**Background**

Survey firms, film crews and university labs build their own six-rotor drones around a bare frame bought from a catalogue. They fit their own motors, electronics, battery and camera. They travel to site by car, so the frame has to fold. The maker has a small workshop for machining, sheet cutting, bending and printing. Its suppliers offer castings, mouldings, composites, profiles, coatings and standard parts.

**Goals**

- A folding hexacopter frame with a wheelbase of 1120 mm, for propellers up to 21 inches.
- Carry 5 kg of battery and equipment at a take-off mass of 10 kg.
- Hold a battery of up to 180 × 80 × 110 mm, changed without tools, with 230 mm free beneath for a camera.
- Fold and unfold by hand, with no loose pieces and no motor leads unplugged. The bare folded frame fits a case of 600 × 600 × 550 mm inside.
- House electronics of 120 × 65 × 30 mm in a ventilated body, reached without removing arms or landing gear.
- Carry a 0.2 kg satellite receiver at least 30 mm above the body.

**Constraints**

- 250 frames a year.
- Bare frame no heavier than 2.5 kg.
- Motors fasten with four M3 screws on a circle of 19 to 32 mm. Each has three leads of up to 4 mm, and weighs 0.35 kg with its controller and propeller.
- Each rotor can pull twice its share of the take-off weight.
- The landing gear takes 3 g at take-off mass. The motors, at the ends of their arms, see 10 g.
- The loaded aircraft stands on a 20 degree slope without tipping.
- Used outdoors in dry weather, on dusty ground and damp grass.
- Radio receivers sit in and on the body, which should screen them as little as practical.

# The design

**What each arm and leg must bear**

At 10 kg a rotor's share is 16 N, so twice that is 33 N; I design for 35 N upward at each motor. On landing, 0.35 kg at 10 g gives about the same downward. The gear carries 10 kg at 3 g, or 150 N on each side. The mass budget closes: 2.25 kg of frame, 2.1 kg of motor equipment and 5 kg of load leave 0.65 kg for electronics.

**Six arms that fold downward**

Six even arms put each rotor 560 mm from the centre and from its neighbours. A 21 inch propeller measures 533 mm, so the tips pass 27 mm apart.

The arms could fold sideways. But the pivots stand 188 mm from the centre, so they are also 188 mm apart, while an arm reaches 403 mm beyond its pivot. In one plane the arms would run into each other's hinges. Plug-in arms would pack small, but leave loose pieces and unplugged leads. So the arms fold down.

The pivot lies 10 mm below the arm's axis. A folded arm therefore hangs 10 mm outside its pivot, and its collar clears the hollowed edge of the lower plate by 2 mm. The four diagonal arms fold 90 degrees. The two above the legs come to rest on the gear at 82.2 degrees.

**A body of two plates**

At the outermost hinge screws the moment is 35 N × 385 mm = 13.5 N m. A single 3 mm plate, 41 mm wide there less two screw holes, would see about 260 MPa, too much for phenolic laminate. Two plates with their middles 39.5 mm apart turn the moment into 340 N of push and pull, about 5 MPa in the 2 mm upper plate. An open aluminium hinge root joins them at each corner, held by six M3 screws in each plate. The lower plate is 3 mm thick because the battery tray hangs from it. Six slotted panels close the sides and let air through.

**Locking the fold without play**

A spring latch is quicker, but needs clearance to click home. With 24 mm between the bearing points, 0.1 mm of play would move the rotor by 1.6 mm. I use a collar that screws onto the root's M35 × 1.5 thread and draws the arm's knuckle against it. Against the root, the knuckle bears only on a pad at its top and on the pivot pin.

Thrust presses the pad harder: 13 N m over 24 mm adds 540 N. For downward loads, I estimate 900 N of pull from 4 N m by hand on greased faces. Acting 10 mm above the pin, that keeps the joint shut to 9 N m. A 10 g landing gives 13 N m from the motor and about 2.5 N m from the arm itself, so the pad lifts for a moment and the collar carries about 1.6 kN.

The collar is free after 6.5 turns, then slides to a stop on the arm and stays captive. An O-ring drags in it over the whole length of the thread. The pivot is a coiled spring pin, tight in its fork. An arm let go with its motor gives up about 1.65 J in 90 degrees, which takes 1.05 N m to absorb, or about 1.13 N m on the side arms' shorter swing; I expect 1.2 to 2 N m of drag.

**Tubes and sheet, and where stiffness counts**

The sheet and tube sizes are ones that carbon/epoxy also comes in, so an all-carbon frame can be built to the same shapes, and the frame is named for that. Plates, panels, covers and legs are phenolic laminate, which does not conduct and so does not screen the receivers. Arm and skid tubes lie outside the body and are carbon/epoxy.

The arm tube is 25 mm with a 1 mm wall. At the socket's mouth it carries 35 N × 320 mm = 11.2 N m, or 26 MPa. In phenolic laminate, at 7 GPa, its end would bend about 10 mm, and with motor and mount on it the arm would swing near 15 Hz. Taking 60 GPa for carbon/epoxy, it bends about 1.2 mm and swings near 15 Hz × √(60/7) = 44 Hz. A 16 mm tube would bend four times as far.

Slit sleeves clamp the tubes. Closing the 0.6 mm slit takes 0.19 mm off the bore's diameter, against 0.05 to 0.10 mm of clearance. A 3 mm spring pin through each arm joint sets the motor's tilt and keeps the tube in if a clamp slackens. It lies level, at the tube's neutral axis.

**Rotor seats and leads**

The mount is a hollow aluminium head with a 2.5 mm face and four radial slots for the motor's M3 screws. Leads drop through a slot into the tube, cross the hinge through an 11 × 15.5 mm window and enter the body through the open root. The window's mouth stands 3 mm from the root's nose, so closing the arm does not nip them.

**Legs, skids and the slope**

Two splayed legs end in T-shaped skids. Upright legs at the same roots would stand only 101 mm from the centre. With the centre of mass taken at arm height, 461 mm, the frame would tip at 12 degrees. An 18 degree splay moves the skids out to 239 mm, and the foam on each skid reaches 218 mm fore and aft.

Leg length follows from the fold. A folded diagonal arm clears the ground by 47 mm; legs 40 mm shorter would leave 9 mm, too little on grass. A folded side arm rests with the tip of its mount cover on the tee, 35 mm up the leg from the skid's axis. The tee's sleeve reaches 40 mm, so the tip does not land on its edge. The leg's socket is screwed through the lower plate into a hinge root, so a landing's moment reaches both plates.

**Making 250 a year**

Plates, panels and covers are routed from sheet; tubes are sawn, and those of the arms and legs drilled. Hinge pieces, mounts and sockets are turned or milled from aluminium and anodised. Castings would still need their seats, threads and pin bores machined. The pieces that carry the pivot and the skid tees are 7075-T6; collar, mounts and the other sleeves are 6061-T6. Pins, O-rings, studs and screws are bought.

**Assembly and service**

Each hinge is built on the bench: knuckle, pin, O-ring, collar, then the tube socket, screwed on through its own bore. The hinges go on the lower plate, followed by posts, leg sockets and tray hangers. Panels and upper plate close the body. Hatch, deck and tray follow, then arms and gear. To reach the electronics, the user removes the deck's four screws and four posts and lifts the hatch.

**Check against the brief**

- **Wheelbase and propellers:** met, 1120 mm and 27 mm between tips.
- **Payload and thrust:** arms and body bear the thrust by calculation, with 26 MPa in the carbon tube and 5 MPa in laminate that can break at 130 MPa; the tray, its four 5 mm hangers and the plate above them are to be tested with 15 kg, since a 3 g landing triples the load of 5 kg. By its carbon tube alone an arm swings near 44 Hz with motor and mount at its end. Hinge and body lower that, so flight tests must show it to be controllable.
- **Motors at 10 g:** the arm's tube holds, at about 30 MPa against several hundred for carbon/epoxy. The hinge's pad lifts for a moment while the collar carries about 1.6 kN. Even on a quarter of the collar's 3 mm lip that is only some 20 MPa of shear, so the hinge holds too and closes again.
- **Battery and camera:** met, with the buyer's straps through the tray's slots. The tray is 200 mm long, with 91 mm between the hangers' feet, 132 mm of height and 299 mm free below.
- **Folding:** met for the bare frame, by hand, with no loose pieces and with 47 mm under the diagonal arms for grass. The bare frame folds to 450 × 521 × 519 mm; motors on the side arms add nearly twice their height to the 521 mm. Propellers that do not fold must come off first, since the diagonal rotors' axes then lie only 79 mm above the ground. That leaves loose pieces, so buyers must still be asked to fit folding ones. The pin's drag is to be measured, and so is the push that the side arms' slotted covers take at the tip, where they rest on the gear.
- **Electronics and receiver:** met. There is 140 × 75 × 37 mm between the posts, and the deck's top is 36.5 mm above the body.
- **Mass:** estimated at 2.25 kg. A rougher sum over the groups of pieces comes to 2.45 kg, which would leave 0.45 kg for electronics and only 50 g for the collars' catches and for whatever the legs and their sockets gain, so the frame is to be weighed with them.
- **Landing at 3 g:** to be tested when level. The legs see 44 MPa and spread by about 28 mm each; 75 N on each foam sleeve, centred 144 mm from the tee's side, puts 65 MPa into the skid tube. Missed when one end of a skid lands first: 150 N there doubles the skid's stress and loads the tee with 24 N m, and legs and leg sockets have still to be worked out for that moment. In 6061-T6 I estimate that the tee would stay elastic to 18 N m. It is 7075-T6, which has 1.8 times the yield strength and lifts the 18 to about 32 N m. The skid is carbon/epoxy tube, since phenolic laminate can break at 130 MPa. The gear is to be tested with 150 N on one foam sleeve, since the 32 N m rests on an estimate.
- **Slope:** met, 25 degrees against 20, from 218 mm of foam fore and aft under a centre of mass at 461 mm.
- **Motor fixing and leads:** met. The slots take M3 screws on circles of 19 to 32 mm. Three 4 mm leads pass through the 11 × 15.5 mm window, and through the 10 mm left above each spring pin in the tube.
- **Radio:** to be tested, since the six roots are still metal and the arm tubes beyond them conduct.
- **Outdoor use:** to be tested, since the greased threads lie open to dust while the arms are folded; the vents are open to rain.
- **Volume:** suits these processes; not costed.

The collar has no positive catch. Friction and the O-ring hold it, so the user must check all six before flight. Each collar must get a catch that stops it from turning back until a hand releases it; how it fits a collar that ends at varying angles has to be worked out.

The model below still has plain collars, and its legs and leg sockets are not yet proportioned for a landing on one end of a skid. Its release waits for both.

design.py (build123d, millimetres) builds the pieces and their assembly, and ends with product, the parts list, where each made piece names the folder of its shop programs. Its other words: bodies: what moves as one, the first standing still; joins: how the copies of a body hold; joints: a tree, each at 0 in the pose drawn; after: joints that move first; holds_by: the pair that keeps a setting, or hand, or load; stops: copies that meet at the end of a range; order: each copy with the way it comes from, and how far; show: about six seconds of the product at work; carries: the load of its use; yearly: how many are made in a year; spec: the ratings, loads, sizes and flows of such a product; tools: tool points with their payload. Part 1 of 2:

FILE: design.py
"""Folding carbon hexacopter frame, 1120 mm wheelbase, with screw-collar arm hinges. It is sold bare: no motors, boards or wiring."""

import math

from build123d import *


# Materials
LAMINATE, CARBON = "phenolic laminate", "carbon/epoxy"
ALLOY, STRONG_ALLOY = "aluminium 6061-T6", "aluminium 7075-T6"

# Screws: set with medium thread locker, M3 at 1 N m and M2.5 at 0.5 N m.
# The deck's posts and screws come off for the hatch: they go in dry at 0.5 N m, so the body posts stay fast.
M3, M3_CLEAR, M3_PITCH = 3, 3.2, 0.5
M25, M25_CLEAR = 2.5, 2.9
TAP_DEPTH = 8
LEAD_IN = 0.4

# Layout
WHEELBASE = 1120
ARM_ANGLES = [30 + 60 * i for i in range(6)]
FLAT_ANGLES = [60 * i for i in range(6)]
GEAR_ANGLES = (0, 180)
ACROSS_FLATS, BODY_GAP = 300, 37
LOWER_T, PLATE_T, THIN_T = 3, 2, 1.5  # the lower plate carries the tray

# Body plates
LOBE_W, LOBE_TIP, LOBE_HOLLOW, LOBE_CORNER = 41, 182, 176.5, 3.5
STRAP_L, STRAP_W, STRAP_PITCH = 82, 2.5, 8.5
FRONT_STRAPS, REAR_STRAPS = (100, 4), (-110.5, 2)  # first slot, count
PORT_AT, PORT_SIZE, PORT_CORNER = (-44.5, -79.5), (23, 17), 1.5
SPARE_X, SPARE_PITCH, SIDE_SPARE_PITCH = 131, 31, (24, 190)
LEAD_HOLE_X, LEAD_HOLE_D = -115, 20
WINDOW_X, WINDOW_SIZE, WINDOW_CORNER = 127, (26, 55), 3
TAB_PLAY = 0.15  # on each side of a panel

# Side panels
PANEL_R, PANEL_L = 146.5, 118
TOP_TAB_L, TOP_TAB_PITCH, FOOT_TAB_L = 10, 94, 58
TAB_RELIEF_D = 1.7  # lets the panel's shoulder seat beside each tab
PANEL_VENTS, PANEL_VENT_PITCH, PANEL_VENT_L, PANEL_VENT_W = 4, 10.5, 29, 3.5

# Deck, hatch and their posts
DECK_TIP, DECK_WAIST, DECK_CORNER = (88, 60), (80, 52), 10
HATCH_GAP = 0.4
POST_PITCH = (146, 81)
DECK_POST_L, DECK_POST_D, DECK_POST_AF, DECK_POST_HEX = 35, 5, 6, 6
DECK_STUD_L = 16  # a steel stud, locked in each body post, locates the hatch and takes the deck post
BODY_POST_D = 6

# Battery tray
TRAY_SIZE, TRAY_CLIP, TRAY_CORNER, TRAY_DROP = (200, 114), 10, 3, 135
HANGER_PITCH, HANGER_D = (162, 100), 5
FOOT_D, FOOT_TOP_D, FOOT_H, FOOT_FLOOR, FOOT_BORE = 9, 7, 5, 2, 5.1
TRAY_SLOT_W, TRAY_MID_SLOT, TRAY_SIDE_SLOT, TRAY_SLOT_Y = 5, (36, 35), (39, 39), (43.5, 52)  # slots: centre, length
TRAY_END_X, TRAY_END_Y = 88.5, (28, 43.5)
TRAY_HOLE_X, TRAY_HOLE_Y, TRAY_HOLE_D = (-33.5, -5, 33.5), 23, 5

# Tubes, and the slit sleeve that clamps a 25 mm one
TUBE_D, SKID_D, TUBE_WALL, SLEEVE_D = 25, 16, 1, 28
SEAT_D = 25.05  # takes a tube sanded to 25 h9
TUBE_END_ROOM = 0.5  # a pinned tube stops on the floor of its hinge socket or tee; its other end stands clear, so the pin there sets the length
SLIT_W, CROSS_SLIT_W = 0.6, 1.5  # the lug's tips meet once the tube is gripped, so its screws bend neither sleeve nor tube
LUG_W, LUG_REACH, LUG_ROOT, LUG_CORNER = 10, 20, 2.2, 1
LUG_SCREW_R, LUG_SCREW_EDGE, LUG_SCREW_PITCH = 17, 3.25, 6
SAW_D, SAW_OFFSET = 40, 27  # the slitting saw, and its distance from the tube's axis
CROSS_PIN_D, CROSS_PIN_BORE = 3, 1.8  # an ISO 8752 spring pin lies flush through each sleeve and its tube: it clocks the tube and keeps it in
PIN_SPRING = 0.04  # a spring pin is drawn so much larger than the hole that it presses on

# Hinge: x runs outward along the arm's axis, from the station of the pivot
PIVOT_R, PIVOT_DROP = 188, 10
# The pivot is an ISO 8748 coiled spring pin. It is fast in the tongue and turns tight in the fork, without play. Its drag of 1.2 to 2 N m
# stops an arm that is let go with its motor before it reaches the end of the fold, which takes 1.05 N m.
PIN_D, PIN_L, PIN_BORE, PIN_END_D, PIN_TAPER = 5, 20, 2.5, 4.6, 1.3
PIN_DRILL_D, PIN_DRILL_L, PIN_MOUTH_D, PUNCH_D = 4.8, 0.5, 6, 3.5  # it is pressed home on a ledge, and can be punched out from behind
ROOT_PASSAGE_D, ROOT_PASSAGE_Z = 18, 2.5  # way for the motor leads
PASSAGE_W, PASSAGE_TOP, PASSAGE_R, PASSAGE_FLARE = 11, 10.5, 2.7, 0.8  # its floor is the tongue's top, so folded leads lie on no edge
ROOT_FACE, ROOT_W, PILLAR, RAIL, ROOT_PITCH, ROOT_BAYS = -10, 38, 6, 2.5, 20, 2
WINDOW_R = 2.7
ROOT_WEB, CHANNEL_R, ROOT_POCKET_D, ROOT_POCKET_END = 2.5, 5.2, 25, -7.5
THREAD_D, THREAD_PITCH, THREAD_LEAD, NECK_D, NOSE_FACE, FORK_W = 35, 1.5, 1.2, 33, 5, 10.2
TONGUE_W, TONGUE_H, TONGUE_SHIFT = 10, 10, 0.3
KNUCKLE_D, KNUCKLE_FACE, KNUCKLE_END, CUP_D, CUP_FLOOR = 32.8, 8, 21, 28.05, 13
PAD_Z = 12.5  # the locked arm bears on this pad and on the pin, 24 apart with the collar's pull between them; thrust presses the pad harder
RING_BORE, RING_CORD = 30, 1.5  # O-ring 30 x 1.5 on the knuckle: it drags in the collar through every turn of the thread, against shaking loose
RING_X, RING_GROOVE_D, RING_GROOVE_W = 18.5, 30.5, 2
KNUCKLE_SCREW_R, KNUCKLE_TAP_DEPTH = 8.5, 6
SOCKET_END, SOCKET_LUG_L, SOCKET_PIN = 52, 12.5, 35
SOCKET_SEAT, SOCKET_SAW_X = 16, 44
COLLAR_D, COLLAR_L, COLLAR_MOUTH, COLLAR_CHAMFER = 39, 32, -8, 1  # thread and lip are greased, and it is tightened by hand to about 4 N m
COLLAR_BORE, LIP_D, COLLAR_THREAD, RELIEF_D, RELIEF_L, RING_LEAD = 33, 28.8, (3.3, 11.5), 35.5, 3, 1
FOLD, SIDE_FOLD = 90, 82.17  # all six hinges are alike, but the two arms above the legs come to rest on the gear

# Motor mount: x runs outward from the rotor's axis
HEAD_R, HEAD_SHIFT, HEAD_H, FLANK_R, HEAD_CHAMFER = 28.5, 3, 16, 40, 0.6
CHEEK_X, CHEEK_W = -47, 29
NECK_END, NECK_FACE, MOUNT_PIN = -62, -37, -51.5
MOUNT_SEAT, HEAD_WALL, HEAD_TOP, BOSS_R, CAVITY_R, THROAT = -39, 2, 2.5, 3.2, 3.2, (20, 10)
CROSS_SLIT_DROP = 8
SHAFT_HOLE_D, AIR_HOLE_D, AIR_HOLE_R = 12, 11, 18.5
MOTOR_CIRCLES, MOTOR_SLOT_W = (19, 32), 3.2  # M3 patterns of motors with stators to 52 mm, on any circle between these
LEAD_SLOT_X, LEAD_SLOT = -32.5, (20, 6.5)
COVER_SCREWS = [(x, side * y) for x, y in ((19, 19.5), (-19, 18.5)) for side in (1, -1)]
COVER_BORE_D, COVER_THREAD_L = 3.2, 7
VENTS, VENT_PITCH, VENT_W, VENT_L, VENT_DROP, VENT_END = 8, 3.7, 2.5, 11, 0.7, 20
COVER_END = -36.5
GRILLE_W, GRILLE_PITCH, GRILLE_BARS, GRILLE_L, GRILLE_X = 3.5, 5.5, 9, 24, 2
GRILLE_SIDE = ((16, 26), (21.5, 20))  # lengthwise slots: offset, length

# Landing gear: z runs up the leg
LEG_L, SPLAY, SKID_L = 440, 18, 450  # the leg counts from the top of the skid to the lower plate
LEG_Y, LEG_SLEEVE_D = 101, 30
LEG_SOCKET_L, LEG_SEAT, LEG_HOLLOW_D, LEG_PIN_DROP, LEG_SAW_DROP = 33, 5, 20, 24, 28
LEG_HEAD_L, LEG_HEAD_CORNER, LEG_HEAD_PLAN = 13.5, 3, ((6.5, -23), (15.5, -4), (19, 22), (19, 55))
FLANGE_T = 6  # the socket's flange is screwed through the plate into a hinge root, which leads a landing's moment into both plates
LEG_LUG_REACH, LEG_LUG_ROOT, LEG_LUG_SCREW_R, LEG_LUG_SCREWS, LEG_JAW_ROOT = 22, 3.2, 18.5, (4.5, 13.5), 3
TEE_TOP, TEE_SEAT, TEE_LUG_L, TEE_STRAP_R, TEE_TAPER, TEE_SCREW_Z = 40, 15, 6.5, 10, (5, 15), 11.3
TEE_LUG_REACH, TEE_LUG_SCREW_R, TEE_PIN_Z, TEE_PIN_HOLE = 21, 18, 19, 3.1
TEE_BORE, TEE_SPOT_D, TEE_SPOT_Y, TEE_SCREW_CLEAR = 16, 6, 8, 3.4  # takes a skid sanded to 16 h9
FOAM_D, FOAM_L, FOAM_INSET = 26, 118, 7
FOAM_BORE = 15  # stretched over the skid
FOAM_GROOVES, FOAM_GROOVE_PITCH, FOAM_GROOVE_W, FOAM_GROOVE_DEPTH = 5, 20, 4, 2

# Sizes that follow from those above
MOTOR_R = WHEELBASE / 2
LEG_SPAN = LEG_L + SKID_D / 2
SKID_Z = FOAM_D / 2
LOWER_Z = SKID_Z + LEG_SPAN * math.cos(math.radians(SPLAY))
FLOOR_Z = LOWER_Z + LOWER_T
ARM_Z, UPPER_Z = FLOOR_Z + BODY_GAP / 2, FLOOR_Z + BODY_GAP
ROOF_Z = UPPER_Z + PLATE_T
DECK_Z, TRAY_Z = ROOF_Z + DECK_POST_L, LOWER_Z - TRAY_DROP - PLATE_T
HANGER_L, COVER_Z = TRAY_DROP - FOOT_FLOOR, -HEAD_H / 2 - PLATE_T
ARM_TUBE_L = MOTOR_R + MOUNT_SEAT - PIVOT_R - SOCKET_SEAT - TUBE_END_ROOM
LEG_TUBE_L = LEG_SPAN - TEE_SEAT - LEG_SEAT - TUBE_END_ROOM
ARM_TUBE_PINS = (SOCKET_PIN - SOCKET_SEAT, MOTOR_R + MOUNT_PIN - PIVOT_R - SOCKET_SEAT)
LEG_TUBE_PINS = (TEE_PIN_Z - TEE_SEAT, LEG_SPAN - LEG_PIN_DROP - TEE_SEAT)
ROOT_BACK = ROOT_FACE - PILLAR - ROOT_BAYS * ROOT_PITCH
ROOT_SCREWS = [(ROOT_FACE - PILLAR / 2 - i * ROOT_PITCH, side * (ROOT_W - PILLAR) / 2) for i in range(ROOT_BAYS + 1) for side in (1, -1)]
ROOT_WINDOWS = [ROOT_FACE - PILLAR / 2 - (i + 0.5) * ROOT_PITCH for i in range(ROOT_BAYS)]
FORK_FLOOR = -TONGUE_H / 2  # the tongue's back lies on it when the arm hangs
TONGUE_TOP = TONGUE_H / 2 - PIVOT_DROP
FLARE_END = TONGUE_TOP + PASSAGE_R + LEAD_IN
THREAD_CORE = round(THREAD_D - 1.0825 * THREAD_PITCH, 2)
COLLAR_LIP = COLLAR_MOUTH + COLLAR_L - KNUCKLE_END
COLLAR_TRAVEL = SOCKET_END - SOCKET_LUG_L - COLLAR_MOUTH - COLLAR_L
KNUCKLE_SCREWS = [(KNUCKLE_SCREW_R * y, KNUCKLE_SCREW_R * z) for y, z in ((1, 0), (-1, 0), (0, -1))]
SOCKET_SCREWS = [SOCKET_END - LUG_SCREW_EDGE - i * LUG_SCREW_PITCH for i in range(2)]
MOUNT_SCREWS = [NECK_END + LUG_SCREW_EDGE + i * LUG_SCREW_PITCH for i in range(2)]
VENT_X = [(i - (VENTS - 1) / 2) * VENT_PITCH for i in range(VENTS)]
FOAM_GROOVE_Z = [FOAM_L / 2 + (i - (FOAM_GROOVES - 1) / 2) * FOAM_GROOVE_PITCH for i in range(FOAM_GROOVES)]
BASE, HANGING = (Align.CENTER, Align.CENTER, Align.MIN), (Align.CENTER, Align.CENTER, Align.MAX)


def turned(x, y, angle):
    a = math.radians(angle)
    return x * math.cos(a) - y * math.sin(a), x * math.sin(a) + y * math.cos(a)


def corners(length, width):
    return [(i * length / 2, j * width / 2) for i in (1, -1) for j in (1, -1)]


HINGE_HOLES = [turned(PIVOT_R + x, y, a) for a in ARM_ANGLES for x, y in ROOT_SCREWS]
POSTS, HANGERS = corners(*POST_PITCH), corners(*HANGER_PITCH)
FLANGE_SCREWS = [(y, PIVOT_R + x - LEG_Y) for x, y in ROOT_SCREWS[2:]]  # the root's four inner holes, from the leg's axis
FLANGE_HOLES = [turned(x, LEG_Y + y, a) for a in GEAR_ANGLES for x, y in FLANGE_SCREWS]
LOWER_SCREWS = [hole for hole in HINGE_HOLES if all(math.dist(hole, other) > M3 for other in FLANGE_HOLES)] + POSTS
LEG_CLAMP = Rot(0, 0, -90)  # the leg socket's lug points inboard
LEG_FACE = Plane.XY.rotated((-SPLAY, 0, 0))  # the leg socket's face against the lower plate


def across_x(x):
    """A plane square to x, with y to the right and z up."""
    return Plane.YZ.offset(x)


def across_y(y):
    """A plane square to y, with x to the right and z up; it faces -y."""
    return Plane.XZ.offset(-y)


# ---------------------------------------------------------------- laminate sheet


def body_outline():
    """A hexagon with a hollow-ended lobe for the hinge at each corner."""
    half = LOBE_W / 2
    foot = (ACROSS_FLATS / 2 - half * math.sin(math.radians(30))) / math.cos(math.radians(30))
    with BuildSketch() as outline:
        with BuildLine():
            for a in ARM_ANGLES:
                Line(turned(foot, -half, a), turned(LOBE_TIP, -half, a))
                ThreePointArc(turned(LOBE_TIP, -half, a), turned(LOBE_HOLLOW, 0, a), turned(LOBE_TIP, half, a))
                Polyline(turned(LOBE_TIP, half, a), turned(foot, half, a), turned(foot, -half, a + 60))
        make_face()
        fillet(outline.vertices(), LOBE_CORNER)
    return outline.sketch


def deck_outline(grow=0):
    """The waisted shape that deck, hatch and hatch opening share."""
    x, y, waist_x, waist_y, corner = (size + grow for size in (*DECK_TIP, *DECK_WAIST, DECK_CORNER))
    with BuildSketch() as outline:
        with BuildLine():
            for s in (1, -1):
                ThreePointArc((s * x, -s * y), (s * waist_x, 0), (s * x, s * y))
                ThreePointArc((s * x, s * y), (0, s * waist_y), (-s * x, s * y))
        make_face()
        fillet(outline.vertices(), corner)
    return outline.sketch


def tab_slots(length, places):
    """Round-ended slots for the panels' tabs, along all six flats."""
    with BuildSketch() as slots:
        with PolarLocations(PANEL_R, len(FLAT_ANGLES)), Locations(*[(0, y) for y in places]):
            SlotCenterToCenter(length + TAB_PLAY, THIN_T + 2 * TAB_PLAY, rotation=90)
    return slots.sketch


def make_upper_plate():
    with BuildPart() as plate:
        with BuildSketch():
            add(body_outline())
            add(deck_outline(HATCH_GAP), mode=Mode.SUBTRACT)
            add(tab_slots(TOP_TAB_L, (TOP_TAB_PITCH / 2, -TOP_TAB_PITCH / 2)), mode=Mode.SUBTRACT)
            with Locations(*[(first + i * STRAP_PITCH, 0) for first, count in (FRONT_STRAPS, REAR_STRAPS) for i in range(count)]):
                SlotOverall(STRAP_L, STRAP_W, rotation=90, mode=Mode.SUBTRACT)
            with Locations(PORT_AT):
                RectangleRounded(*PORT_SIZE, PORT_CORNER, mode=Mode.SUBTRACT)
            with Locations(*HINGE_HOLES, *corners(*SIDE_SPARE_PITCH), (SPARE_X, SPARE_PITCH / 2), (SPARE_X, -SPARE_PITCH / 2)):
                Circle(M3_CLEAR / 2, mode=Mode.SUBTRACT)
        extrude(amount=PLATE_T)
    return plate.part


def make_lower_plate():
    with BuildPart() as plate:
        with BuildSketch():
            add(body_outline())
            add(tab_slots(FOOT_TAB_L, (0,)), mode=Mode.SUBTRACT)
            with Locations((WINDOW_X, 0)):
                RectangleRounded(*WINDOW_SIZE, WINDOW_CORNER, mode=Mode.SUBTRACT)
            with Locations((LEAD_HOLE_X, 0)):
                Circle(LEAD_HOLE_D / 2, mode=Mode.SUBTRACT)
                with GridLocations(SPARE_PITCH, SPARE_PITCH, 2, 2):
                    Circle(M3_CLEAR / 2, mode=Mode.SUBTRACT)
            with Locations(*HINGE_HOLES, *POSTS, *HANGERS):
                Circle(M3_CLEAR / 2, mode=Mode.SUBTRACT)
        extrude(amount=LOWER_T)
    return plate.part


def make_side_panel():
    height = BODY_GAP - 2 * TAB_PLAY
    tabs = [(TOP_TAB_PITCH / 2, TOP_TAB_L, 1), (-TOP_TAB_PITCH / 2, TOP_TAB_L, 1), (0, FOOT_TAB_L, -1)]
    with BuildPart() as panel:
        with BuildSketch():
            Rectangle(PANEL_L, height)
            for x, length, up in tabs:
                with Locations((x, up * height / 2)):
                    Rectangle(length, 2 * (PLATE_T if up > 0 else LOWER_T))
                    with GridLocations(length + TAB_RELIEF_D, 0, 2, 1):
                        Circle(TAB_RELIEF_D / 2, mode=Mode.SUBTRACT)
            with GridLocations(PANEL_VENT_PITCH, 0, PANEL_VENTS, 1):
                SlotOverall(PANEL_VENT_L, PANEL_VENT_W, rotation=90, mode=Mode.SUBTRACT)
        extrude(amount=THIN_T)
    return panel.part


def waisted_plate(thickness):
    with BuildPart() as plate:
        with BuildSketch():
            add(deck_outline())
            with Locations(*POSTS):
                Circle(M3_CLEAR / 2, mode=Mode.SUBTRACT)
        extrude(amount=thickness)
    return plate.part


def make_hatch():
    return waisted_plate(PLATE_T)


def make_deck():
    return waisted_plate(THIN_T)


def make_battery_tray():
    with BuildPart() as tray:
        with BuildSketch() as plan:
            Rectangle(*TRAY_SIZE)
            chamfer(plan.vertices(), TRAY_CLIP)
            fillet(plan.vertices(), TRAY_CORNER)
            with GridLocations(2 * TRAY_MID_SLOT[0], 0, 2, 1):
                SlotOverall(TRAY_MID_SLOT[1], TRAY_SLOT_W, mode=Mode.SUBTRACT)
            with Locations(*[p for y in TRAY_SLOT_Y for p in corners(2 * TRAY_SIDE_SLOT[0], 2 * y)]):
                SlotOverall(TRAY_SIDE_SLOT[1], TRAY_SLOT_W, mode=Mode.SUBTRACT)
            with Locations(*[(x, side * TRAY_HOLE_Y) for x in TRAY_HOLE_X for side in (1, -1)]):
                Circle(TRAY_HOLE_D / 2, mode=Mode.SUBTRACT)
            with Locations(*HANGERS, *[p for y in TRAY_END_Y for p in corners(2 * TRAY_END_X, 2 * y)]):
                Circle(M3_CLEAR / 2, mode=Mode.SUBTRACT)
        extrude(amount=PLATE_T)
    return tray.part


# ---------------------------------------------------------------- posts


def tapped_post(diameter, length):
    with BuildPart() as post:
        Cylinder(diameter / 2, length, align=BASE)
        chamfer(post.edges().filter_by(GeomType.CIRCLE), LEAD_IN / 2)
        with Locations((0, 0, 0), (0, 0, length - TAP_DEPTH)):
            Cylinder(M3 / 2, TAP_DEPTH, align=BASE, mode=Mode.SUBTRACT)
    return post.part


def make_body_post():
    return tapped_post(BODY_POST_D, BODY_GAP)


def make_tray_hanger():
    return tapped_post(HANGER_D, HANGER_L)


def make_deck_post():
    with BuildPart() as post:
        with BuildSketch():
            RegularPolygon(DECK_POST_AF / 2, 6, major_radius=False)
        extrude(amount=DECK_POST_HEX)
        Cylinder(DECK_POST_D / 2, DECK_POST_L, align=BASE)
        with Locations((0, 0, 0), (0, 0, DECK_POST_L - TAP_DEPTH)):
            Cylinder(M3 / 2, TAP_DEPTH, align=BASE, mode=Mode.SUBTRACT)
    return post.part


def make_hanger_foot():
    with BuildPart() as foot:
        with BuildSketch(Plane.XZ):
            Polygon((M3_CLEAR / 2, 0), (FOOT_D / 2, 0), (FOOT_D / 2, FOOT_FLOOR), (FOOT_TOP_D / 2, FOOT_H), (FOOT_BORE / 2, FOOT_H),
                    (FOOT_BORE / 2, FOOT_FLOOR), (M3_CLEAR / 2, FOOT_FLOOR), align=None)
        revolve(axis=Axis.Z)
    return foot.part


# ---------------------------------------------------------------- tubes


def tube(diameter, length, pins=(), toward=(90, 0, 0)):
    """pins: the heights of its cross holes, which lie in one plane."""
    with BuildPart() as stock:
        with BuildSketch():
            Circle(diameter / 2)
            Circle(diameter / 2 - TUBE_WALL, mode=Mode.SUBTRACT)
        extrude(amount=length)
        for z in pins:
            with Locations((0, 0, z)):
                Cylinder(CROSS_PIN_D / 2, 2 * diameter, rotation=toward, mode=Mode.SUBTRACT)
    return stock.part


def make_arm_tube():
    return tube(TUBE_D, ARM_TUBE_L, ARM_TUBE_PINS)


def make_leg_tube():
    return tube(TUBE_D, LEG_TUBE_L, LEG_TUBE_PINS, (0, 90, 0))


def make_skid_tube():
    return tube(SKID_D, SKID_L)


def make_foam_sleeve():
    with BuildPart() as foam:
        with BuildSketch(Plane.XZ):
            with Locations((FOAM_BORE / 2, 0)):
                Rectangle((FOAM_D - FOAM_BORE) / 2, FOAM_L, align=(Align.MIN, Align.MIN))
            with Locations(*[(FOAM_D / 2, z) for z in FOAM_GROOVE_Z]):
                Rectangle(2 * FOAM_GROOVE_DEPTH, FOAM_GROOVE_W, mode=Mode.SUBTRACT)
        revolve(axis=Axis.Z)
    return foam.part


# ---------------------------------------------------------------- tube clamps


def clamp_section(toward, reach=LUG_REACH, root=LUG_ROOT, sleeve=SLEEVE_D):
    """The sleeve with its clamp lug, which points along the angle toward."""
    with BuildSketch() as section:
        with Locations(Rot(0, 0, toward)):
            Circle(sleeve / 2)
            Rectangle(reach, LUG_W, align=(Align.MIN, Align.CENTER))
        fillet(section.vertices().sort_by_distance((0, 0, 0))[-2:], LUG_CORNER)
        fillet(section.vertices().sort_by_distance((0, 0, 0))[:2], root)
    return section.sketch


def clamp_holes(places, reach=LUG_W / 2, tapped=M25, clear=M25_CLEAR):
    """Holes along y for clamp screws at (x, z): clear on the +y side of the slit, tapped on the other."""
    with BuildPart() as holes:
        for diameter, amount in ((clear, -reach), (tapped, reach)):
            with BuildSketch(across_y(0)):
                with Locations(*places):
                    Circle(diameter / 2)
            extrude(amount=amount)
    return holes.part


def saw_cut(stop, start):
    """The slit that the saw leaves in the plane y = 0, as its centre runs from start to stop in (x, z)."""
    with BuildPart() as slit:
        with BuildSketch(across_y(0)):
            SlotCenterPoint((Vector(start) + Vector(stop)) / 2, stop, SAW_D)
        extrude(amount=SLIT_W / 2, both=True)
    return slit.part


def tube_seat(plane, depth):
    """The bore for a 25 mm tube with its lead-in, sunk behind the plane."""
    with BuildPart() as seat:
        with Locations(plane):
            Cylinder(SEAT_D / 2, depth, align=HANGING)
            Cone(SEAT_D / 2, SEAT_D / 2 + LEAD_IN, LEAD_IN, align=HANGING)
    return seat.part


# ---------------------------------------------------------------- hinge


def pin_seat():
    """The stepped bore for the pivot: a spot face with a lead-in, the seat, the ledge and the hole for a punch."""
    end, far, seat, drilled = PIN_L / 2, ROOT_W / 2, PIN_D / 2, PIN_DRILL_D / 2
    with BuildPart() as bore:
        with BuildSketch(Plane.XY.offset(-PIVOT_DROP)):
            Polygon((0, -far), (PUNCH_D / 2, -far), (PUNCH_D / 2, -end), (drilled, -end), (drilled, PIN_DRILL_L - end), (seat, PIN_DRILL_L - end), (seat, end),
                    (seat + LEAD_IN, end + LEAD_IN), (PIN_MOUTH_D / 2, end + LEAD_IN), (PIN_MOUTH_D / 2, far), (0, far), align=None)
        revolve(axis=Axis((0, 0, -PIVOT_DROP), (0, 1, 0)))
    return bore.part


def make_hinge_root():
    nose, neck, cheek, way_r = THREAD_D / 2, NECK_D / 2, FORK_W / 2, ROOT_PASSAGE_D / 2
    with BuildPart() as root:
        with Locations((ROOT_FACE, 0, 0)):
            Box(ROOT_FACE - ROOT_BACK, ROOT_W, BODY_GAP, align=(Align.MAX, Align.CENTER, Align.CENTER))
        with BuildSketch():  # the nose: a neck and the M35 x 1.5 thread
            Polygon((ROOT_FACE, 0), (NOSE_FACE, 0), (NOSE_FACE, nose - THREAD_LEAD), (NOSE_FACE - THREAD_LEAD, nose), (FORK_FLOOR, nose), (FORK_FLOOR, neck),
                    (ROOT_FACE, neck), align=None)
        revolve(axis=Axis.X)
        with BuildSketch():  # the channel leaves two side frames
            with Locations((ROOT_FACE - ROOT_WEB, 0)):
                RectangleRounded(-2 * ROOT_BACK, ROOT_W - 2 * PILLAR, CHANNEL_R, align=(Align.MAX, Align.CENTER))
        extrude(amount=BODY_GAP, both=True, mode=Mode.SUBTRACT)
        with BuildSketch(across_y(0)):
            with Locations(*[(x, 0) for x in ROOT_WINDOWS]):
                RectangleRounded(ROOT_PITCH - PILLAR, BODY_GAP - 2 * RAIL, WINDOW_R)
        extrude(amount=ROOT_W, both=True, mode=Mode.SUBTRACT)
        with BuildSketch(across_x(ROOT_POCKET_END)):
            Circle(ROOT_POCKET_D / 2)
        extrude(amount=ROOT_BACK, mode=Mode.SUBTRACT)
        with Locations(across_x(NOSE_FACE)), Locations((0, ROOT_PASSAGE_Z)):
            CounterSinkHole(way_r, way_r + PASSAGE_FLARE, NOSE_FACE - ROOT_FACE, 90)
        with BuildSketch():  # the fork, with its lead-in
            Polygon((FORK_FLOOR, -cheek), (NOSE_FACE - LEAD_IN, -cheek), (NOSE_FACE, -cheek - LEAD_IN), (NOSE_FACE, cheek + LEAD_IN), (NOSE_FACE - LEAD_IN, cheek),
                    (FORK_FLOOR, cheek), align=None)
        extrude(amount=-THREAD_D, mode=Mode.SUBTRACT)
        add(pin_seat(), mode=Mode.SUBTRACT)
        with Locations(*[(x, y, z) for x, y in ROOT_SCREWS for z in (-BODY_GAP / 2, BODY_GAP / 2 - TAP_DEPTH)]):
            Cylinder(M3 / 2, TAP_DEPTH, align=BASE, mode=Mode.SUBTRACT)
    return root.part


def passage_outline(grow=0):
    """The way for the motor leads through knuckle and socket."""
    with BuildSketch() as passage:
        with Locations((0, (PASSAGE_TOP + TONGUE_TOP) / 2)):
            RectangleRounded(PASSAGE_W + 2 * grow, PASSAGE_TOP - TONGUE_TOP + 2 * grow, PASSAGE_R + grow)
    return passage.sketch


def passage_flare():
    """The chamfer round the top and sides of the passage's mouth; it runs out above the tongue."""
    depth = PASSAGE_FLARE + LEAD_IN
    with BuildPart() as flare:
        with BuildSketch(across_x(KNUCKLE_FACE)):
            add(passage_outline(PASSAGE_FLARE))
        extrude(amount=depth, taper=45)
        split(bisect_by=Plane.XY.offset(FLARE_END))
        with Locations(across_x(KNUCKLE_FACE)), Locations(*[(side * (PASSAGE_W / 2 - LEAD_IN), FLARE_END) for side in (1, -1)]):
            Cone(depth, 0, depth, align=BASE)
    return flare.part


def make_hinge_knuckle():
    """Its tongue swings in the fork, its pad butts on the root's nose, and the collar's lip bears on the rim of its cup."""
    rim, cup = KNUCKLE_D / 2, CUP_D / 2
    with BuildPart() as knuckle:
        with BuildSketch():
            Polygon((NOSE_FACE, 0), (CUP_FLOOR, 0), (CUP_FLOOR, cup), (KNUCKLE_END - LEAD_IN / 2, cup), (KNUCKLE_END, cup + LEAD_IN / 2), (KNUCKLE_END, rim - LEAD_IN),
                    (KNUCKLE_END - LEAD_IN, rim), (NOSE_FACE, rim), align=None)
            with Locations((RING_X, RING_GROOVE_D / 2)):
                Rectangle(RING_GROOVE_W, RING_CORD, align=(Align.CENTER, Align.MIN), mode=Mode.SUBTRACT)
        revolve(axis=Axis.X)
        with Locations((KNUCKLE_FACE, 0, PAD_Z)):  # below the pad the face stands back: room for the fork's swing, and nothing nips the leads
            Box(KNUCKLE_FACE, 2 * KNUCKLE_D, KNUCKLE_D, align=(Align.MAX, Align.CENTER, Align.MAX), mode=Mode.SUBTRACT)
        with BuildSketch(across_y(0)):  # the round end's centre lies ahead of the pin, so it clears the fork's floor until the stop
            with Locations((TONGUE_SHIFT, -PIVOT_DROP)):
                Circle(TONGUE_H / 2)
                Rectangle(KNUCKLE_FACE - TONGUE_SHIFT, TONGUE_H, align=(Align.MIN, Align.CENTER))
        extrude(amount=TONGUE_W / 2, both=True)
        with Locations(across_y(TONGUE_W / 2).reverse()), Locations((0, PIVOT_DROP)):
            CounterSinkHole(PIN_D / 2, PIN_D / 2 + LEAD_IN, TONGUE_W, 90)
        with BuildSketch(across_x(CUP_FLOOR)):
            add(passage_outline())
        extrude(amount=KNUCKLE_FACE - CUP_FLOOR, mode=Mode.SUBTRACT)
        add(passage_flare(), mode=Mode.SUBTRACT)
        with BuildSketch(across_x(CUP_FLOOR)):
            with Locations(*KNUCKLE_SCREWS):
                Circle(M3 / 2)
        extrude(amount=-KNUCKLE_TAP_DEPTH, mode=Mode.SUBTRACT)
    return knuckle.part


def make_tube_socket():
    """It is screwed into the knuckle's cup after the collar has gone on, and its lug keeps the collar captive."""
    lug, radius = SOCKET_END - SOCKET_LUG_L, SLEEVE_D / 2
    with BuildPart() as socket:
        with BuildSketch():
            Polygon((CUP_FLOOR, 0), (lug, 0), (lug, radius), (CUP_FLOOR + LEAD_IN, radius), (CUP_FLOOR, radius - LEAD_IN), align=None)
        revolve(axis=Axis.X)
        with BuildSketch(across_x(SOCKET_END)):
            add(clamp_section(-90))
        extrude(amount=-SOCKET_LUG_L)
        add(tube_seat(across_x(SOCKET_END), SOCKET_END - SOCKET_SEAT), mode=Mode.SUBTRACT)
        with BuildSketch(across_x(SOCKET_SEAT)):
            add(passage_outline())
            with Locations(*KNUCKLE_SCREWS):
                Circle(M3_CLEAR / 2)
        extrude(amount=CUP_FLOOR - SOCKET_SEAT, mode=Mode.SUBTRACT)
        add(saw_cut((SOCKET_SAW_X, -SAW_OFFSET), (SOCKET_END + SAW_D, -SAW_OFFSET)), mode=Mode.SUBTRACT)
        add(clamp_holes([(x, -LUG_SCREW_R) for x in SOCKET_SCREWS]), mode=Mode.SUBTRACT)
        with Locations((SOCKET_PIN, 0, 0)):
            Cylinder(CROSS_PIN_D / 2, 2 * SLEEVE_D, rotation=(90, 0, 0), mode=Mode.SUBTRACT)
    return socket.part


def make_lock_collar():
    """A knurled union nut: it screws onto the root, and its lip draws the knuckle against the nose. Its mouth lies at z = 0."""
    outer, bore, thread_r, relief = COLLAR_D / 2, COLLAR_BORE / 2, THREAD_D / 2, RELIEF_D / 2
    (start, end), lip = COLLAR_THREAD, COLLAR_L - COLLAR_LIP
    with BuildPart() as collar:
        with BuildSketch(Plane.XZ):
            Polygon((relief + LEAD_IN, 0), (outer - LEAD_IN, 0), (outer, LEAD_IN), (outer, COLLAR_L - COLLAR_CHAMFER), (outer - COLLAR_CHAMFER, COLLAR_L),
                    (LIP_D / 2, COLLAR_L), (LIP_D / 2, lip), (bore, lip), (bore, end + RELIEF_L + RING_LEAD), (THREAD_CORE / 2, end + RELIEF_L), (relief, end + RELIEF_L),
                    (relief, end), (thread_r, end), (thread_r, start), (relief, start), (relief, LEAD_IN), align=None)
        revolve(axis=Axis.Z)
    return collar.part


def make_drag_ring():
    with BuildPart() as ring:
        Torus((RING_GROOVE_D + RING_CORD) / 2, RING_CORD / 2)  # stretched onto its groove
    return ring.part


# ---------------------------------------------------------------- motor mount


def head_outline():
    """The pear shape of the mount: a round nose, then two tangent arcs a side down to the cheeks."""
    turn = 2 * math.atan((HEAD_R - CHEEK_W / 2) / (HEAD_SHIFT - CHEEK_X))
    waist = (HEAD_SHIFT - FLANK_R * math.sin(turn), HEAD_R - FLANK_R * (1 - math.cos(turn)))
    with BuildSketch() as outline:
        with BuildLine():
            ThreePointArc((HEAD_SHIFT, -HEAD_R), (HEAD_SHIFT + HEAD_R, 0), (HEAD_SHIFT, HEAD_R))
            for s in (1, -1):
                flank = TangentArc((HEAD_SHIFT, s * HEAD_R), (waist[0], s * waist[1]), tangent=(-1, 0))
                TangentArc(flank @ 1, (CHEEK_X, s * CHEEK_W / 2), tangent=flank % 1)
            Line((CHEEK_X, CHEEK_W / 2), (CHEEK_X, -CHEEK_W / 2))
        make_face()
    return outline.sketch


def cavity_outline():
    with BuildSketch() as cavity:
        add(head_outline())
        offset(amount=-HEAD_WALL)
        with Locations(*COVER_SCREWS):
            Circle(BOSS_R, mode=Mode.SUBTRACT)
        split(bisect_by=across_x(NECK_FACE))
        offset(amount=-CAVITY_R)
        offset(amount=CAVITY_R)
    return cavity.sketch


def motor_face_openings():
    inner, outer = (d / 2 for d in MOTOR_CIRCLES)
    with BuildSketch() as openings:
        Circle(SHAFT_HOLE_D / 2)
        with PolarLocations(AIR_HOLE_R, 3, start_angle=-90, angular_range=270):
            Circle(AIR_HOLE_D / 2)
        with PolarLocations((inner + outer) / 2, 4, start_angle=45):
            SlotCenterToCenter(outer - inner, MOTOR_SLOT_W)
        with Locations((LEAD_SLOT_X, 0)):
            SlotOverall(*LEAD_SLOT, rotation=90)
    return openings.sketch


def make_motor_mount():
    top, cross_slit, neck = HEAD_H / 2, CHEEK_X - CROSS_SLIT_W, SLEEVE_D / 2
    with BuildPart() as mount:
        extrude(head_outline(), amount=top, both=True)
        chamfer(mount.edges().group_by(Axis.Z)[-1].filter_by(GeomType.CIRCLE), HEAD_CHAMFER)
        with BuildSketch():
            Polygon((cross_slit, 0), (NECK_FACE, 0), (NECK_FACE, neck - HEAD_CHAMFER), (NECK_FACE - HEAD_CHAMFER, neck), (cross_slit, neck), align=None)
        revolve(axis=Axis.X)
        with BuildSketch(across_x(NECK_END)):
            add(clamp_section(-90))
        extrude(amount=cross_slit - NECK_END)
        with BuildSketch(Plane.XY.offset(-top)):
            add(cavity_outline())
        extrude(amount=HEAD_H - HEAD_TOP, mode=Mode.SUBTRACT)
        extrude(motor_face_openings(), amount=top, dir=(0, 0, 1), mode=Mode.SUBTRACT)
        for side in (1, -1):
            with BuildSketch(across_y(side * VENT_END)):
                with Locations(*[(x, -VENT_DROP) for x in VENT_X]):
                    SlotOverall(VENT_L, VENT_W, rotation=90)
            extrude(amount=-side * HEAD_R, mode=Mode.SUBTRACT)
        for diameter, z in ((M25, -top), (COVER_BORE_D, COVER_THREAD_L - top)):
            with Locations(*[(x, y, z) for x, y in COVER_SCREWS]):
                Cylinder(diameter / 2, HEAD_H, align=BASE, mode=Mode.SUBTRACT)
        add(tube_seat(across_x(NECK_END).reverse(), MOUNT_SEAT - NECK_END), mode=Mode.SUBTRACT)
        with BuildSketch(across_x(MOUNT_SEAT)):  # the leads pass from the cavity into the tube here
            SlotOverall(*THROAT)
        extrude(amount=NECK_FACE - MOUNT_SEAT, mode=Mode.SUBTRACT)
        with Locations((CHEEK_X, 0, -CROSS_SLIT_DROP)):  # two slits free the clamp's jaws
            Box(CROSS_SLIT_W, CHEEK_W, LUG_REACH, align=(Align.MAX, Align.CENTER, Align.MAX), mode=Mode.SUBTRACT)
            Box(CHEEK_X - NECK_END, SLIT_W, LUG_REACH, align=(Align.MAX, Align.CENTER, Align.MAX), mode=Mode.SUBTRACT)
        add(clamp_holes([(x, -LUG_SCREW_R) for x in MOUNT_SCREWS]), mode=Mode.SUBTRACT)
        with Locations((MOUNT_PIN, 0, 0)):
            Cylinder(CROSS_PIN_D / 2, 2 * SLEEVE_D, rotation=(90, 0, 0), mode=Mode.SUBTRACT)
    return mount.part


def make_mount_cover():
    with BuildPart() as cover:
        with BuildSketch() as plan:
            add(head_outline())
            split(bisect_by=across_x(COVER_END))
            fillet(plan.vertices().group_by(Axis.X)[0], LUG_CORNER)
            with Locations((GRILLE_X, 0)), GridLocations(GRILLE_PITCH, 0, GRILLE_BARS, 1):
                SlotOverall(GRILLE_L, GRILLE_W, rotation=90, mode=Mode.SUBTRACT)
            for y, length in GRILLE_SIDE:
                with GridLocations(0, 2 * y, 1, 2):
                    SlotOverall(length, GRILLE_W, mode=Mode.SUBTRACT)
            with Locations((LEAD_SLOT_X + GRILLE_X, 0)):
                SlotOverall(*LEAD_SLOT, rotation=90, mode=Mode.SUBTRACT)
            with Locations(*COVER_SCREWS):
                Circle(M25_CLEAR / 2, mode=Mode.SUBTRACT)
        extrude(amount=PLATE_T)
    return cover.part


# ---------------------------------------------------------------- landing gear


def leg_head_outline():
    """Head and flange seen along the leg: narrow over the lug, and as wide as the hinge root outboard."""
    with BuildSketch() as head:
        Polygon(*LEG_HEAD_PLAN, *[(-x, y) for x, y in reversed(LEG_HEAD_PLAN)], align=None)
        fillet(head.vertices(), LEG_HEAD_CORNER)
    return head.sketch


def leg_clamp_section():
    return clamp_section(-90, LEG_LUG_REACH, LEG_LUG_ROOT, LEG_SLEEVE_D)


def make_leg_socket():
    """The origin is where the leg's axis meets the lower plate, and y points outboard."""
    with BuildPart() as socket:
        extrude(leg_head_outline(), amount=LEG_SOCKET_L, both=True)
        split(bisect_by=LEG_FACE, keep=Keep.BOTTOM)
        with BuildPart(mode=Mode.SUBTRACT):  # what lies under both head and flange
            with Locations((0, 0, -LEG_HEAD_L)):
                Box(4 * LEG_SOCKET_L, 4 * LEG_SOCKET_L, LEG_SOCKET_L, align=HANGING)
            split(bisect_by=LEG_FACE.offset(-FLANGE_T), keep=Keep.BOTTOM)
        with BuildSketch(Plane.XY.offset(-LEG_SOCKET_L)):
            add(leg_clamp_section())
        extrude(amount=LEG_SOCKET_L - LEG_HEAD_L)
        add(tube_seat(Plane.XY.offset(-LEG_SOCKET_L).reverse(), LEG_SOCKET_L - LEG_SEAT), mode=Mode.SUBTRACT)
        Cylinder(LEG_HOLLOW_D / 2, 2 * LEG_SOCKET_L, mode=Mode.SUBTRACT)
        with Locations((0, -LEG_JAW_ROOT, -LEG_HEAD_L)):  # two slits free the clamp's jaws
            Box(2 * LEG_SLEEVE_D, LEG_SLEEVE_D, CROSS_SLIT_W, align=(Align.CENTER, Align.MAX, Align.MAX), mode=Mode.SUBTRACT)
        with Locations(LEG_CLAMP):
            add(saw_cut((SAW_OFFSET, -LEG_SAW_DROP), (SAW_OFFSET, -LEG_SOCKET_L - SAW_D)), mode=Mode.SUBTRACT)
            add(clamp_holes([(LEG_LUG_SCREW_R, z - LEG_SOCKET_L) for z in LEG_LUG_SCREWS]), mode=Mode.SUBTRACT)
        with Locations((0, 0, -LEG_PIN_DROP)):
            Cylinder(CROSS_PIN_D / 2, 2 * LEG_SLEEVE_D, rotation=(0, 90, 0), mode=Mode.SUBTRACT)
        with BuildSketch(LEG_FACE):
            with Locations(*FLANGE_SCREWS):
                Circle(M3_CLEAR / 2)
        extrude(amount=-FLANGE_T, mode=Mode.SUBTRACT)
    return socket.part


def tee_profile():
    """The tee seen along the skid: a strap round it that widens to the leg's sleeve."""
    low, high = TEE_TAPER
    wide = LEG_SLEEVE_D / 2 + LEAD_IN
    with BuildSketch() as side:
        with BuildLine():
            ThreePointArc((-TEE_STRAP_R, 0), (0, -TEE_STRAP_R), (TEE_STRAP_R, 0))
            Polyline((TEE_STRAP_R, 0), (TEE_STRAP_R, low), (wide, high), (wide, TEE_TOP), (-wide, TEE_TOP), (-wide, high), (-TEE_STRAP_R, low), (-TEE_STRAP_R, 0))
        make_face()
        fillet(side.vertices().filter_by_position(Axis.Y, low - 1, low + 1), SKID_D / 2)
    return side.sketch


def tee_clamp_section():
    return clamp_section(0, TEE_LUG_REACH, LUG_ROOT, LEG_SLEEVE_D)


def make_skid_tee():
    """The origin is where the axes of leg and skid cross. Slit down to the skid, the tee closes on both tubes."""
    with BuildPart() as tee:
        with BuildSketch(across_x(0)):
            add(tee_profile())
        extrude(amount=LEG_SLEEVE_D, both=True)
        Cylinder(LEG_SLEEVE_D / 2, 2 * (TEE_TOP - TEE_LUG_L), mode=Mode.INTERSECT)
        with BuildSketch(Plane.XY.offset(TEE_TOP)):
            add(tee_clamp_section())
        extrude(amount=-TEE_LUG_L)
        add(tube_seat(Plane.XY.offset(TEE_TOP), TEE_TOP - TEE_SEAT), mode=Mode.SUBTRACT)
        Cylinder(TEE_BORE / 2, 2 * LEG_SLEEVE_D, rotation=(0, 90, 0), mode=Mode.SUBTRACT)
        Box(2 * LEG_SLEEVE_D, SLIT_W, TEE_TOP, align=BASE, mode=Mode.SUBTRACT)
        with Locations((0, 0, TEE_PIN_Z)):  # the leg's cross pin lies in the slit
            Cylinder(TEE_PIN_HOLE / 2, 2 * LEG_SLEEVE_D, rotation=(0, 90, 0), mode=Mode.SUBTRACT)
        add(clamp_holes([(TEE_LUG_SCREW_R, TEE_TOP - TEE_LUG_L / 2)]), mode=Mode.SUBTRACT)
        add(clamp_holes([(0, TEE_SCREW_Z)], LEG_SLEEVE_D / 2, M3, TEE_SCREW_CLEAR), mode=Mode.SUBTRACT)
        with BuildSketch(across_y(TEE_SPOT_Y)):
            with Locations((0, TEE_SCREW_Z)):
                Circle(TEE_SPOT_D / 2)
        extrude(amount=-LEG_SLEEVE_D / 2, mode=Mode.SUBTRACT)
    return tee.part


# ---------------------------------------------------------------- standard parts


def screw(diameter, length, head_d, head_h, key, button=False):
    """A socket screw: the origin lies under its head, and the shank points down."""
    with BuildPart() as part:
        with BuildSketch(Plane.XZ):
            with BuildLine():
                tip = 0.12 * diameter
                Polyline((0, head_h), (0, -length), (diameter / 2 - tip, -length), (diameter / 2, tip - length), (diameter / 2, 0))
                if button:
                    Polyline((diameter / 2, 0), (head_d / 2, 0), (head_d / 2, 0.15 * head_h))
                    RadiusArc((head_d / 2, 0.15 * head_h), (0.65 * key, head_h), -0.6 * head_d)
                    Line((0.65 * key, head_h), (0, head_h))
                else:
                    Polyline((diameter / 2, 0), (head_d / 2, 0), (head_d / 2, 0.9 * head_h), (0.45 * head_d, head_h), (0, head_h))
            make_face()
        revolve(axis=Axis.Z)
        with BuildSketch(Plane.XY.offset(head_h)):
            RegularPolygon(key / 2, 6, major_radius=False)
        extrude(amount=-0.55 * head_h, mode=Mode.SUBTRACT)
    return part.part


def set_screw(diameter, length, key):
    """The origin is the middle of the end with the socket, and the shank points down."""
    with BuildPart() as part:
        Cylinder(diameter / 2, length, align=HANGING)
        chamfer(part.edges().sort_by(Axis.Z)[0], 0.12 * diameter)
        with BuildSketch():
            RegularPolygon(key / 2, 6, major_radius=False)
        extrude(amount=-2 * diameter / 3, mode=Mode.SUBTRACT)
    return part.part


def spring_pin(diameter, length, bore, end_d, taper):
    """A spring pin as fitted, with its seam closed. The origin is its middle."""
    outer, end = (diameter + PIN_SPRING) / 2, length / 2
    with BuildPart() as pin:
        with BuildSketch(Plane.XZ):
            Polygon((bore / 2, -end), (end_d / 2, -end), (outer, taper - end), (outer, end - taper), (end_d / 2, end), (bore / 2, end), align=None)
        revolve(axis=Axis.Z)
    return pin.part


def make_pivot_pin():
    return spring_pin(PIN_D, PIN_L, PIN_BORE, PIN_END_D, PIN_TAPER)


def cross_pin(length):
    return spring_pin(CROSS_PIN_D, length, CROSS_PIN_BORE, CROSS_PIN_D - LEAD_IN, LEAD_IN)

# ---------------------------------------------------------------- places

ALONG_X, HEAD_TO_Y, HEAD_DOWN = Rot(0, 90, 0), Rot(-90, 0, 0), Rot(180, 0, 0)
HINGES = [Rot(0, 0, a) * Pos(PIVOT_R, 0, ARM_Z) for a in ARM_ANGLES]
MOUNTS = [Rot(0, 0, a) * Pos(MOTOR_R, 0, ARM_Z) for a in ARM_ANGLES]
LEG_TOPS = [Rot(0, 0, a) * Pos(0, LEG_Y, LOWER_Z) * Rot(SPLAY, 0, 0) for a in GEAR_ANGLES]
TEES = [top * Pos(0, 0, -LEG_SPAN) * Rot(0, 0, 180) for top in LEG_TOPS]

if __name__ == "__main__":
    panel, root, socket, collar = make_side_panel(), make_hinge_root(), make_tube_socket(), make_lock_collar()
    knuckle, pin, ring = make_hinge_knuckle(), make_pivot_pin(), make_drag_ring()
    sleeve_pin, leg_pin, stud = cross_pin(SLEEVE_D), cross_pin(LEG_SLEEVE_D), set_screw(M3, DECK_STUD_L, 1.5)
    arm_tube, mount, cover = make_arm_tube(), make_motor_mount(), make_mount_cover()
    body_post, deck_post, hanger, foot = make_body_post(), make_deck_post(), make_tray_hanger(), make_hanger_foot()
    leg_socket, leg_tube, tee, skid, foam = make_leg_socket(), make_leg_tube(), make_skid_tee(), make_skid_tube(), make_foam_sleeve()
    cap_m3x8, cap_m3x10, cap_m3x20 = (screw(M3, length, 5.5, 3, 2.5) for length in (8, 10, 20))
    button_m3x8, button_m3x16 = (screw(M3, length, 5.7, 1.65, 2, button=True) for length in (8, 16))
    cap_m25x10, button_m25x6 = screw(M25, 10, 4.5, 2.5, 2), screw(M25, 6, 4.7, 1.4, 1.5, button=True)
    assembly = Compound(children=[
        Pos(0, 0, LOWER_Z) * make_lower_plate(),  # Lower plate-1
        Pos(0, 0, UPPER_Z) * make_upper_plate(),  # Upper plate-1
        Pos(0, 0, UPPER_Z) * make_hatch(),  # Hatch-1
        Pos(0, 0, DECK_Z) * make_deck(),  # Deck-1
        Pos(0, 0, TRAY_Z) * make_battery_tray(),  # Battery tray-1
        *[Rot(0, 0, a) * Pos(0, 0, ARM_Z - TAB_PLAY) * across_x(PANEL_R - THIN_T / 2).location * panel for a in FLAT_ANGLES],  # Side panel
        *[Pos(x, y, FLOOR_Z) * body_post for x, y in POSTS],  # Body post
        *[Pos(x, y, ROOF_Z) * deck_post for x, y in POSTS],  # Deck post
        *[Pos(x, y, UPPER_Z + (PLATE_T + DECK_STUD_L) / 2) * stud for x, y in POSTS],  # Deck stud
        *[Pos(x, y, LOWER_Z - HANGER_L) * hanger for x, y in HANGERS],  # Tray hanger
        *[Pos(x, y, TRAY_Z + PLATE_T) * foot for x, y in HANGERS],  # Hanger foot
        *[at * root for at in HINGES],  # Hinge root
        *[at * knuckle for at in HINGES],  # Hinge knuckle
        *[at * socket for at in HINGES],  # Tube socket
        *[at * Pos(COLLAR_MOUTH, 0, 0) * ALONG_X * collar for at in HINGES],  # Lock collar
        *[at * Pos(RING_X, 0, 0) * ALONG_X * ring for at in HINGES],  # Drag ring
        *[at * Pos(0, 0, -PIVOT_DROP) * HEAD_TO_Y * pin for at in HINGES],  # Pivot pin
        *[at * Pos(SOCKET_SEAT, 0, 0) * ALONG_X * arm_tube for at in HINGES],  # Arm tube
        *[at * mount for at in MOUNTS],  # Motor mount
        *[at * Pos(0, 0, COVER_Z) * cover for at in MOUNTS],  # Mount cover
        *[at * leg_socket for at in LEG_TOPS],  # Leg socket
        *[at * Pos(0, 0, TEE_SEAT) * leg_tube for at in TEES],  # Leg tube
        *[at * tee for at in TEES],  # Skid tee
        *[at * Pos(-SKID_L / 2, 0, 0) * ALONG_X * skid for at in TEES],  # Skid tube
        *[at * Pos(x, 0, 0) * ALONG_X * foam for at in TEES for x in (SKID_L / 2 - FOAM_INSET - FOAM_L, FOAM_INSET - SKID_L / 2)],  # Foam sleeve
        *[at * Pos(SOCKET_PIN, 0, 0) * HEAD_TO_Y * sleeve_pin for at in HINGES],  # Socket pin
        *[at * Pos(MOUNT_PIN, 0, 0) * HEAD_TO_Y * sleeve_pin for at in MOUNTS],  # Mount pin
        *[at * Pos(0, 0, -LEG_PIN_DROP) * ALONG_X * leg_pin for at in LEG_TOPS],  # Leg pin
        *[at * Pos(0, 0, TEE_PIN_Z) * ALONG_X * leg_pin for at in TEES],  # Tee pin
        *[Pos(x, y, ROOF_Z) * cap_m3x8 for x, y in HINGE_HOLES],  # Upper screw
        *[Pos(x, y, LOWER_Z) * HEAD_DOWN * cap_m3x8 for x, y in LOWER_SCREWS],  # Lower screw
        *[Pos(x, y, LOWER_Z - FLANGE_T) * HEAD_DOWN * button_m3x16 for x, y in FLANGE_HOLES],  # Flange screw
        *[Pos(x, y, FLOOR_Z) * cap_m3x8 for x, y in HANGERS],  # Inner screw
        *[Pos(x, y, DECK_Z + THIN_T) * button_m3x8 for x, y in POSTS],  # Deck screw
        *[Pos(x, y, TRAY_Z) * HEAD_DOWN * cap_m3x10 for x, y in HANGERS],  # Tray screw
        *[at * Pos(SOCKET_SEAT, y, z) * ALONG_X * cap_m3x8 for at in HINGES for y, z in KNUCKLE_SCREWS],  # Knuckle screw
        *[at * Pos(x, LUG_W / 2, -LUG_SCREW_R) * HEAD_TO_Y * cap_m25x10 for at in HINGES for x in SOCKET_SCREWS],  # Socket screw
        *[at * Pos(x, LUG_W / 2, -LUG_SCREW_R) * HEAD_TO_Y * cap_m25x10 for at in MOUNTS for x in MOUNT_SCREWS],  # Mount screw
        *[at * Pos(x, y, COVER_Z) * HEAD_DOWN * button_m25x6 for at in MOUNTS for x, y in COVER_SCREWS],  # Cover screw
        *[at * LEG_CLAMP * Pos(LEG_LUG_SCREW_R, LUG_W / 2, z - LEG_SOCKET_L) * HEAD_TO_Y * cap_m25x10 for at in LEG_TOPS for z in LEG_LUG_SCREWS],  # Leg screw
        *[at * Pos(TEE_LUG_SCREW_R, LUG_W / 2, TEE_TOP - TEE_LUG_L / 2) * HEAD_TO_Y * cap_m25x10 for at in TEES],  # Tee screw
        *[at * Pos(0, TEE_SPOT_Y, TEE_SCREW_Z) * HEAD_TO_Y * cap_m3x20 for at in TEES],  # Skid screw
    ])


# ---------------------------------------------------------------- product


def copies(name, group, each):
    """The names of the copies that belong to one arm or leg, counted from 1."""
    return [f"{name}-{(group - 1) * each + i + 1}" for i in range(each)]


def every(name, count):
    return copies(name, 1, count)


def point(place, x, y, z):
    return [round(v, 3) for v in (place * Pos(x, y, z)).position]


def way(place, x, y, z):
    return [round(v, 6) for v in (place * Pos(x, y, z)).position - place.position]


def made(name, material, finish, **more):
    return {name: {"folder": name.lower().replace(" ", "_"), "material": material, "finish": finish, **more}}


def thread(male, diameter, pitch, start, end):
    return {"male": male, "d": diameter, "pitch": pitch, "from": [0, 0, start], "to": [0, 0, end]}


def collars_at(slide, only=None):
    turn = 360 * min(slide, UNSCREWED) / THREAD_PITCH
    return {f"lock {k}.{motion}": round(value, 1) for k, _ in ARMS if only in (None, k) for motion, value in (("slide", slide), ("turn", turn))}


def hinge_steps(k, at):
    """A hinge is built on the bench. The socket goes in through the collar's lip, and is screwed on through its own bore."""
    out = way(at, 1, 0, 0)
    return {"group": f"hinge {k}", "steps": [
        {"put": [f"Hinge root-{k}"]},
        {"put": [f"Hinge knuckle-{k}"], "from": out, "travel": 15},
        {"put": [f"Pivot pin-{k}"], "from": way(at, 0, 1, 0), "travel": 35},
        {"put": [f"Drag ring-{k}"], "from": out, "travel": 10},
        {"put": [f"Lock collar-{k}"], "from": out, "travel": 35, "lead": THREAD_PITCH, "at": point(at, 0, 0, 0)},
        {"put": [f"Tube socket-{k}"], "from": out, "travel": 15},
        {"put": copies("Knuckle screw", k, len(KNUCKLE_SCREWS)), "from": out, "travel": 50}]}


def arm_steps(k, at):
    out, left = way(at, 1, 0, 0), way(at, 0, 1, 0)
    return [
        {"put": [f"Arm tube-{k}"], "from": out, "travel": 45},
        {"put": [f"Motor mount-{k}"], "from": out, "travel": 30},
        {"put": [f"Socket pin-{k}", f"Mount pin-{k}"], "from": left, "travel": 35},
        {"put": copies("Socket screw", k, 2) + copies("Mount screw", k, 2), "from": left, "travel": 20}]


def gear_steps(k, top, tee):
    down = way(top, 0, 0, -1)
    front, rear = copies("Foam sleeve", k, 2)
    return [
        {"group": f"gear {k}", "steps": [
            {"put": [f"Skid tee-{k}"]},
            {"put": [f"Skid tube-{k}"], "from": way(tee, 1, 0, 0), "travel": 250},
            {"put": [front], "from": way(tee, 1, 0, 0), "travel": 130},
            {"put": [rear], "from": way(tee, -1, 0, 0), "travel": 130},
            {"put": [f"Leg tube-{k}"], "from": way(tee, 0, 0, 1), "travel": 30},
            {"put": [f"Tee pin-{k}"], "from": way(tee, -1, 0, 0), "travel": 35},
            {"put": [f"Tee screw-{k}", f"Skid screw-{k}"], "from": way(tee, 0, 1, 0), "travel": 25}]},
        {"put": [f"@gear {k}"], "from": down, "travel": 35},
        {"put": [f"Leg pin-{k}"], "from": way(top, 1, 0, 0), "travel": 35},
        {"put": copies("Leg screw", k, 2), "from": way(top, 1, 0, 0), "travel": 15}]


ARMS, GEARS = list(enumerate(HINGES, 1)), list(enumerate(zip(LEG_TOPS, TEES), 1))
FOLDS = {k: SIDE_FOLD if a % 180 == 90 else FOLD for k, a in enumerate(ARM_ANGLES, 1)}
PAYLOAD_KG, TAKE_OFF_KG = 5, 10
THRUST, LANDING = 35, 35  # newtons on a mount: twice a rotor's share of the aircraft, and 0.35 kg of motor, controller and propeller landing at 10 g
TOUCHDOWN = 150  # newtons on a skid: its half of the aircraft at 3 g; the motors see more, as they whip on their arms
UNSCREWED = NOSE_FACE - COLLAR_MOUTH - COLLAR_THREAD[0]  # the collar leaves the root's thread here
UP, DOWN = [0, 0, 1], [0, 0, -1]
TWILL, ANODISED, BLACK_STEEL = "#2b2c2e plastic", "#141416 anodised", "blackened steel"

product = {
    "name": "Folding carbon hexacopter frame, 1120 mm",
    "yearly": 250,
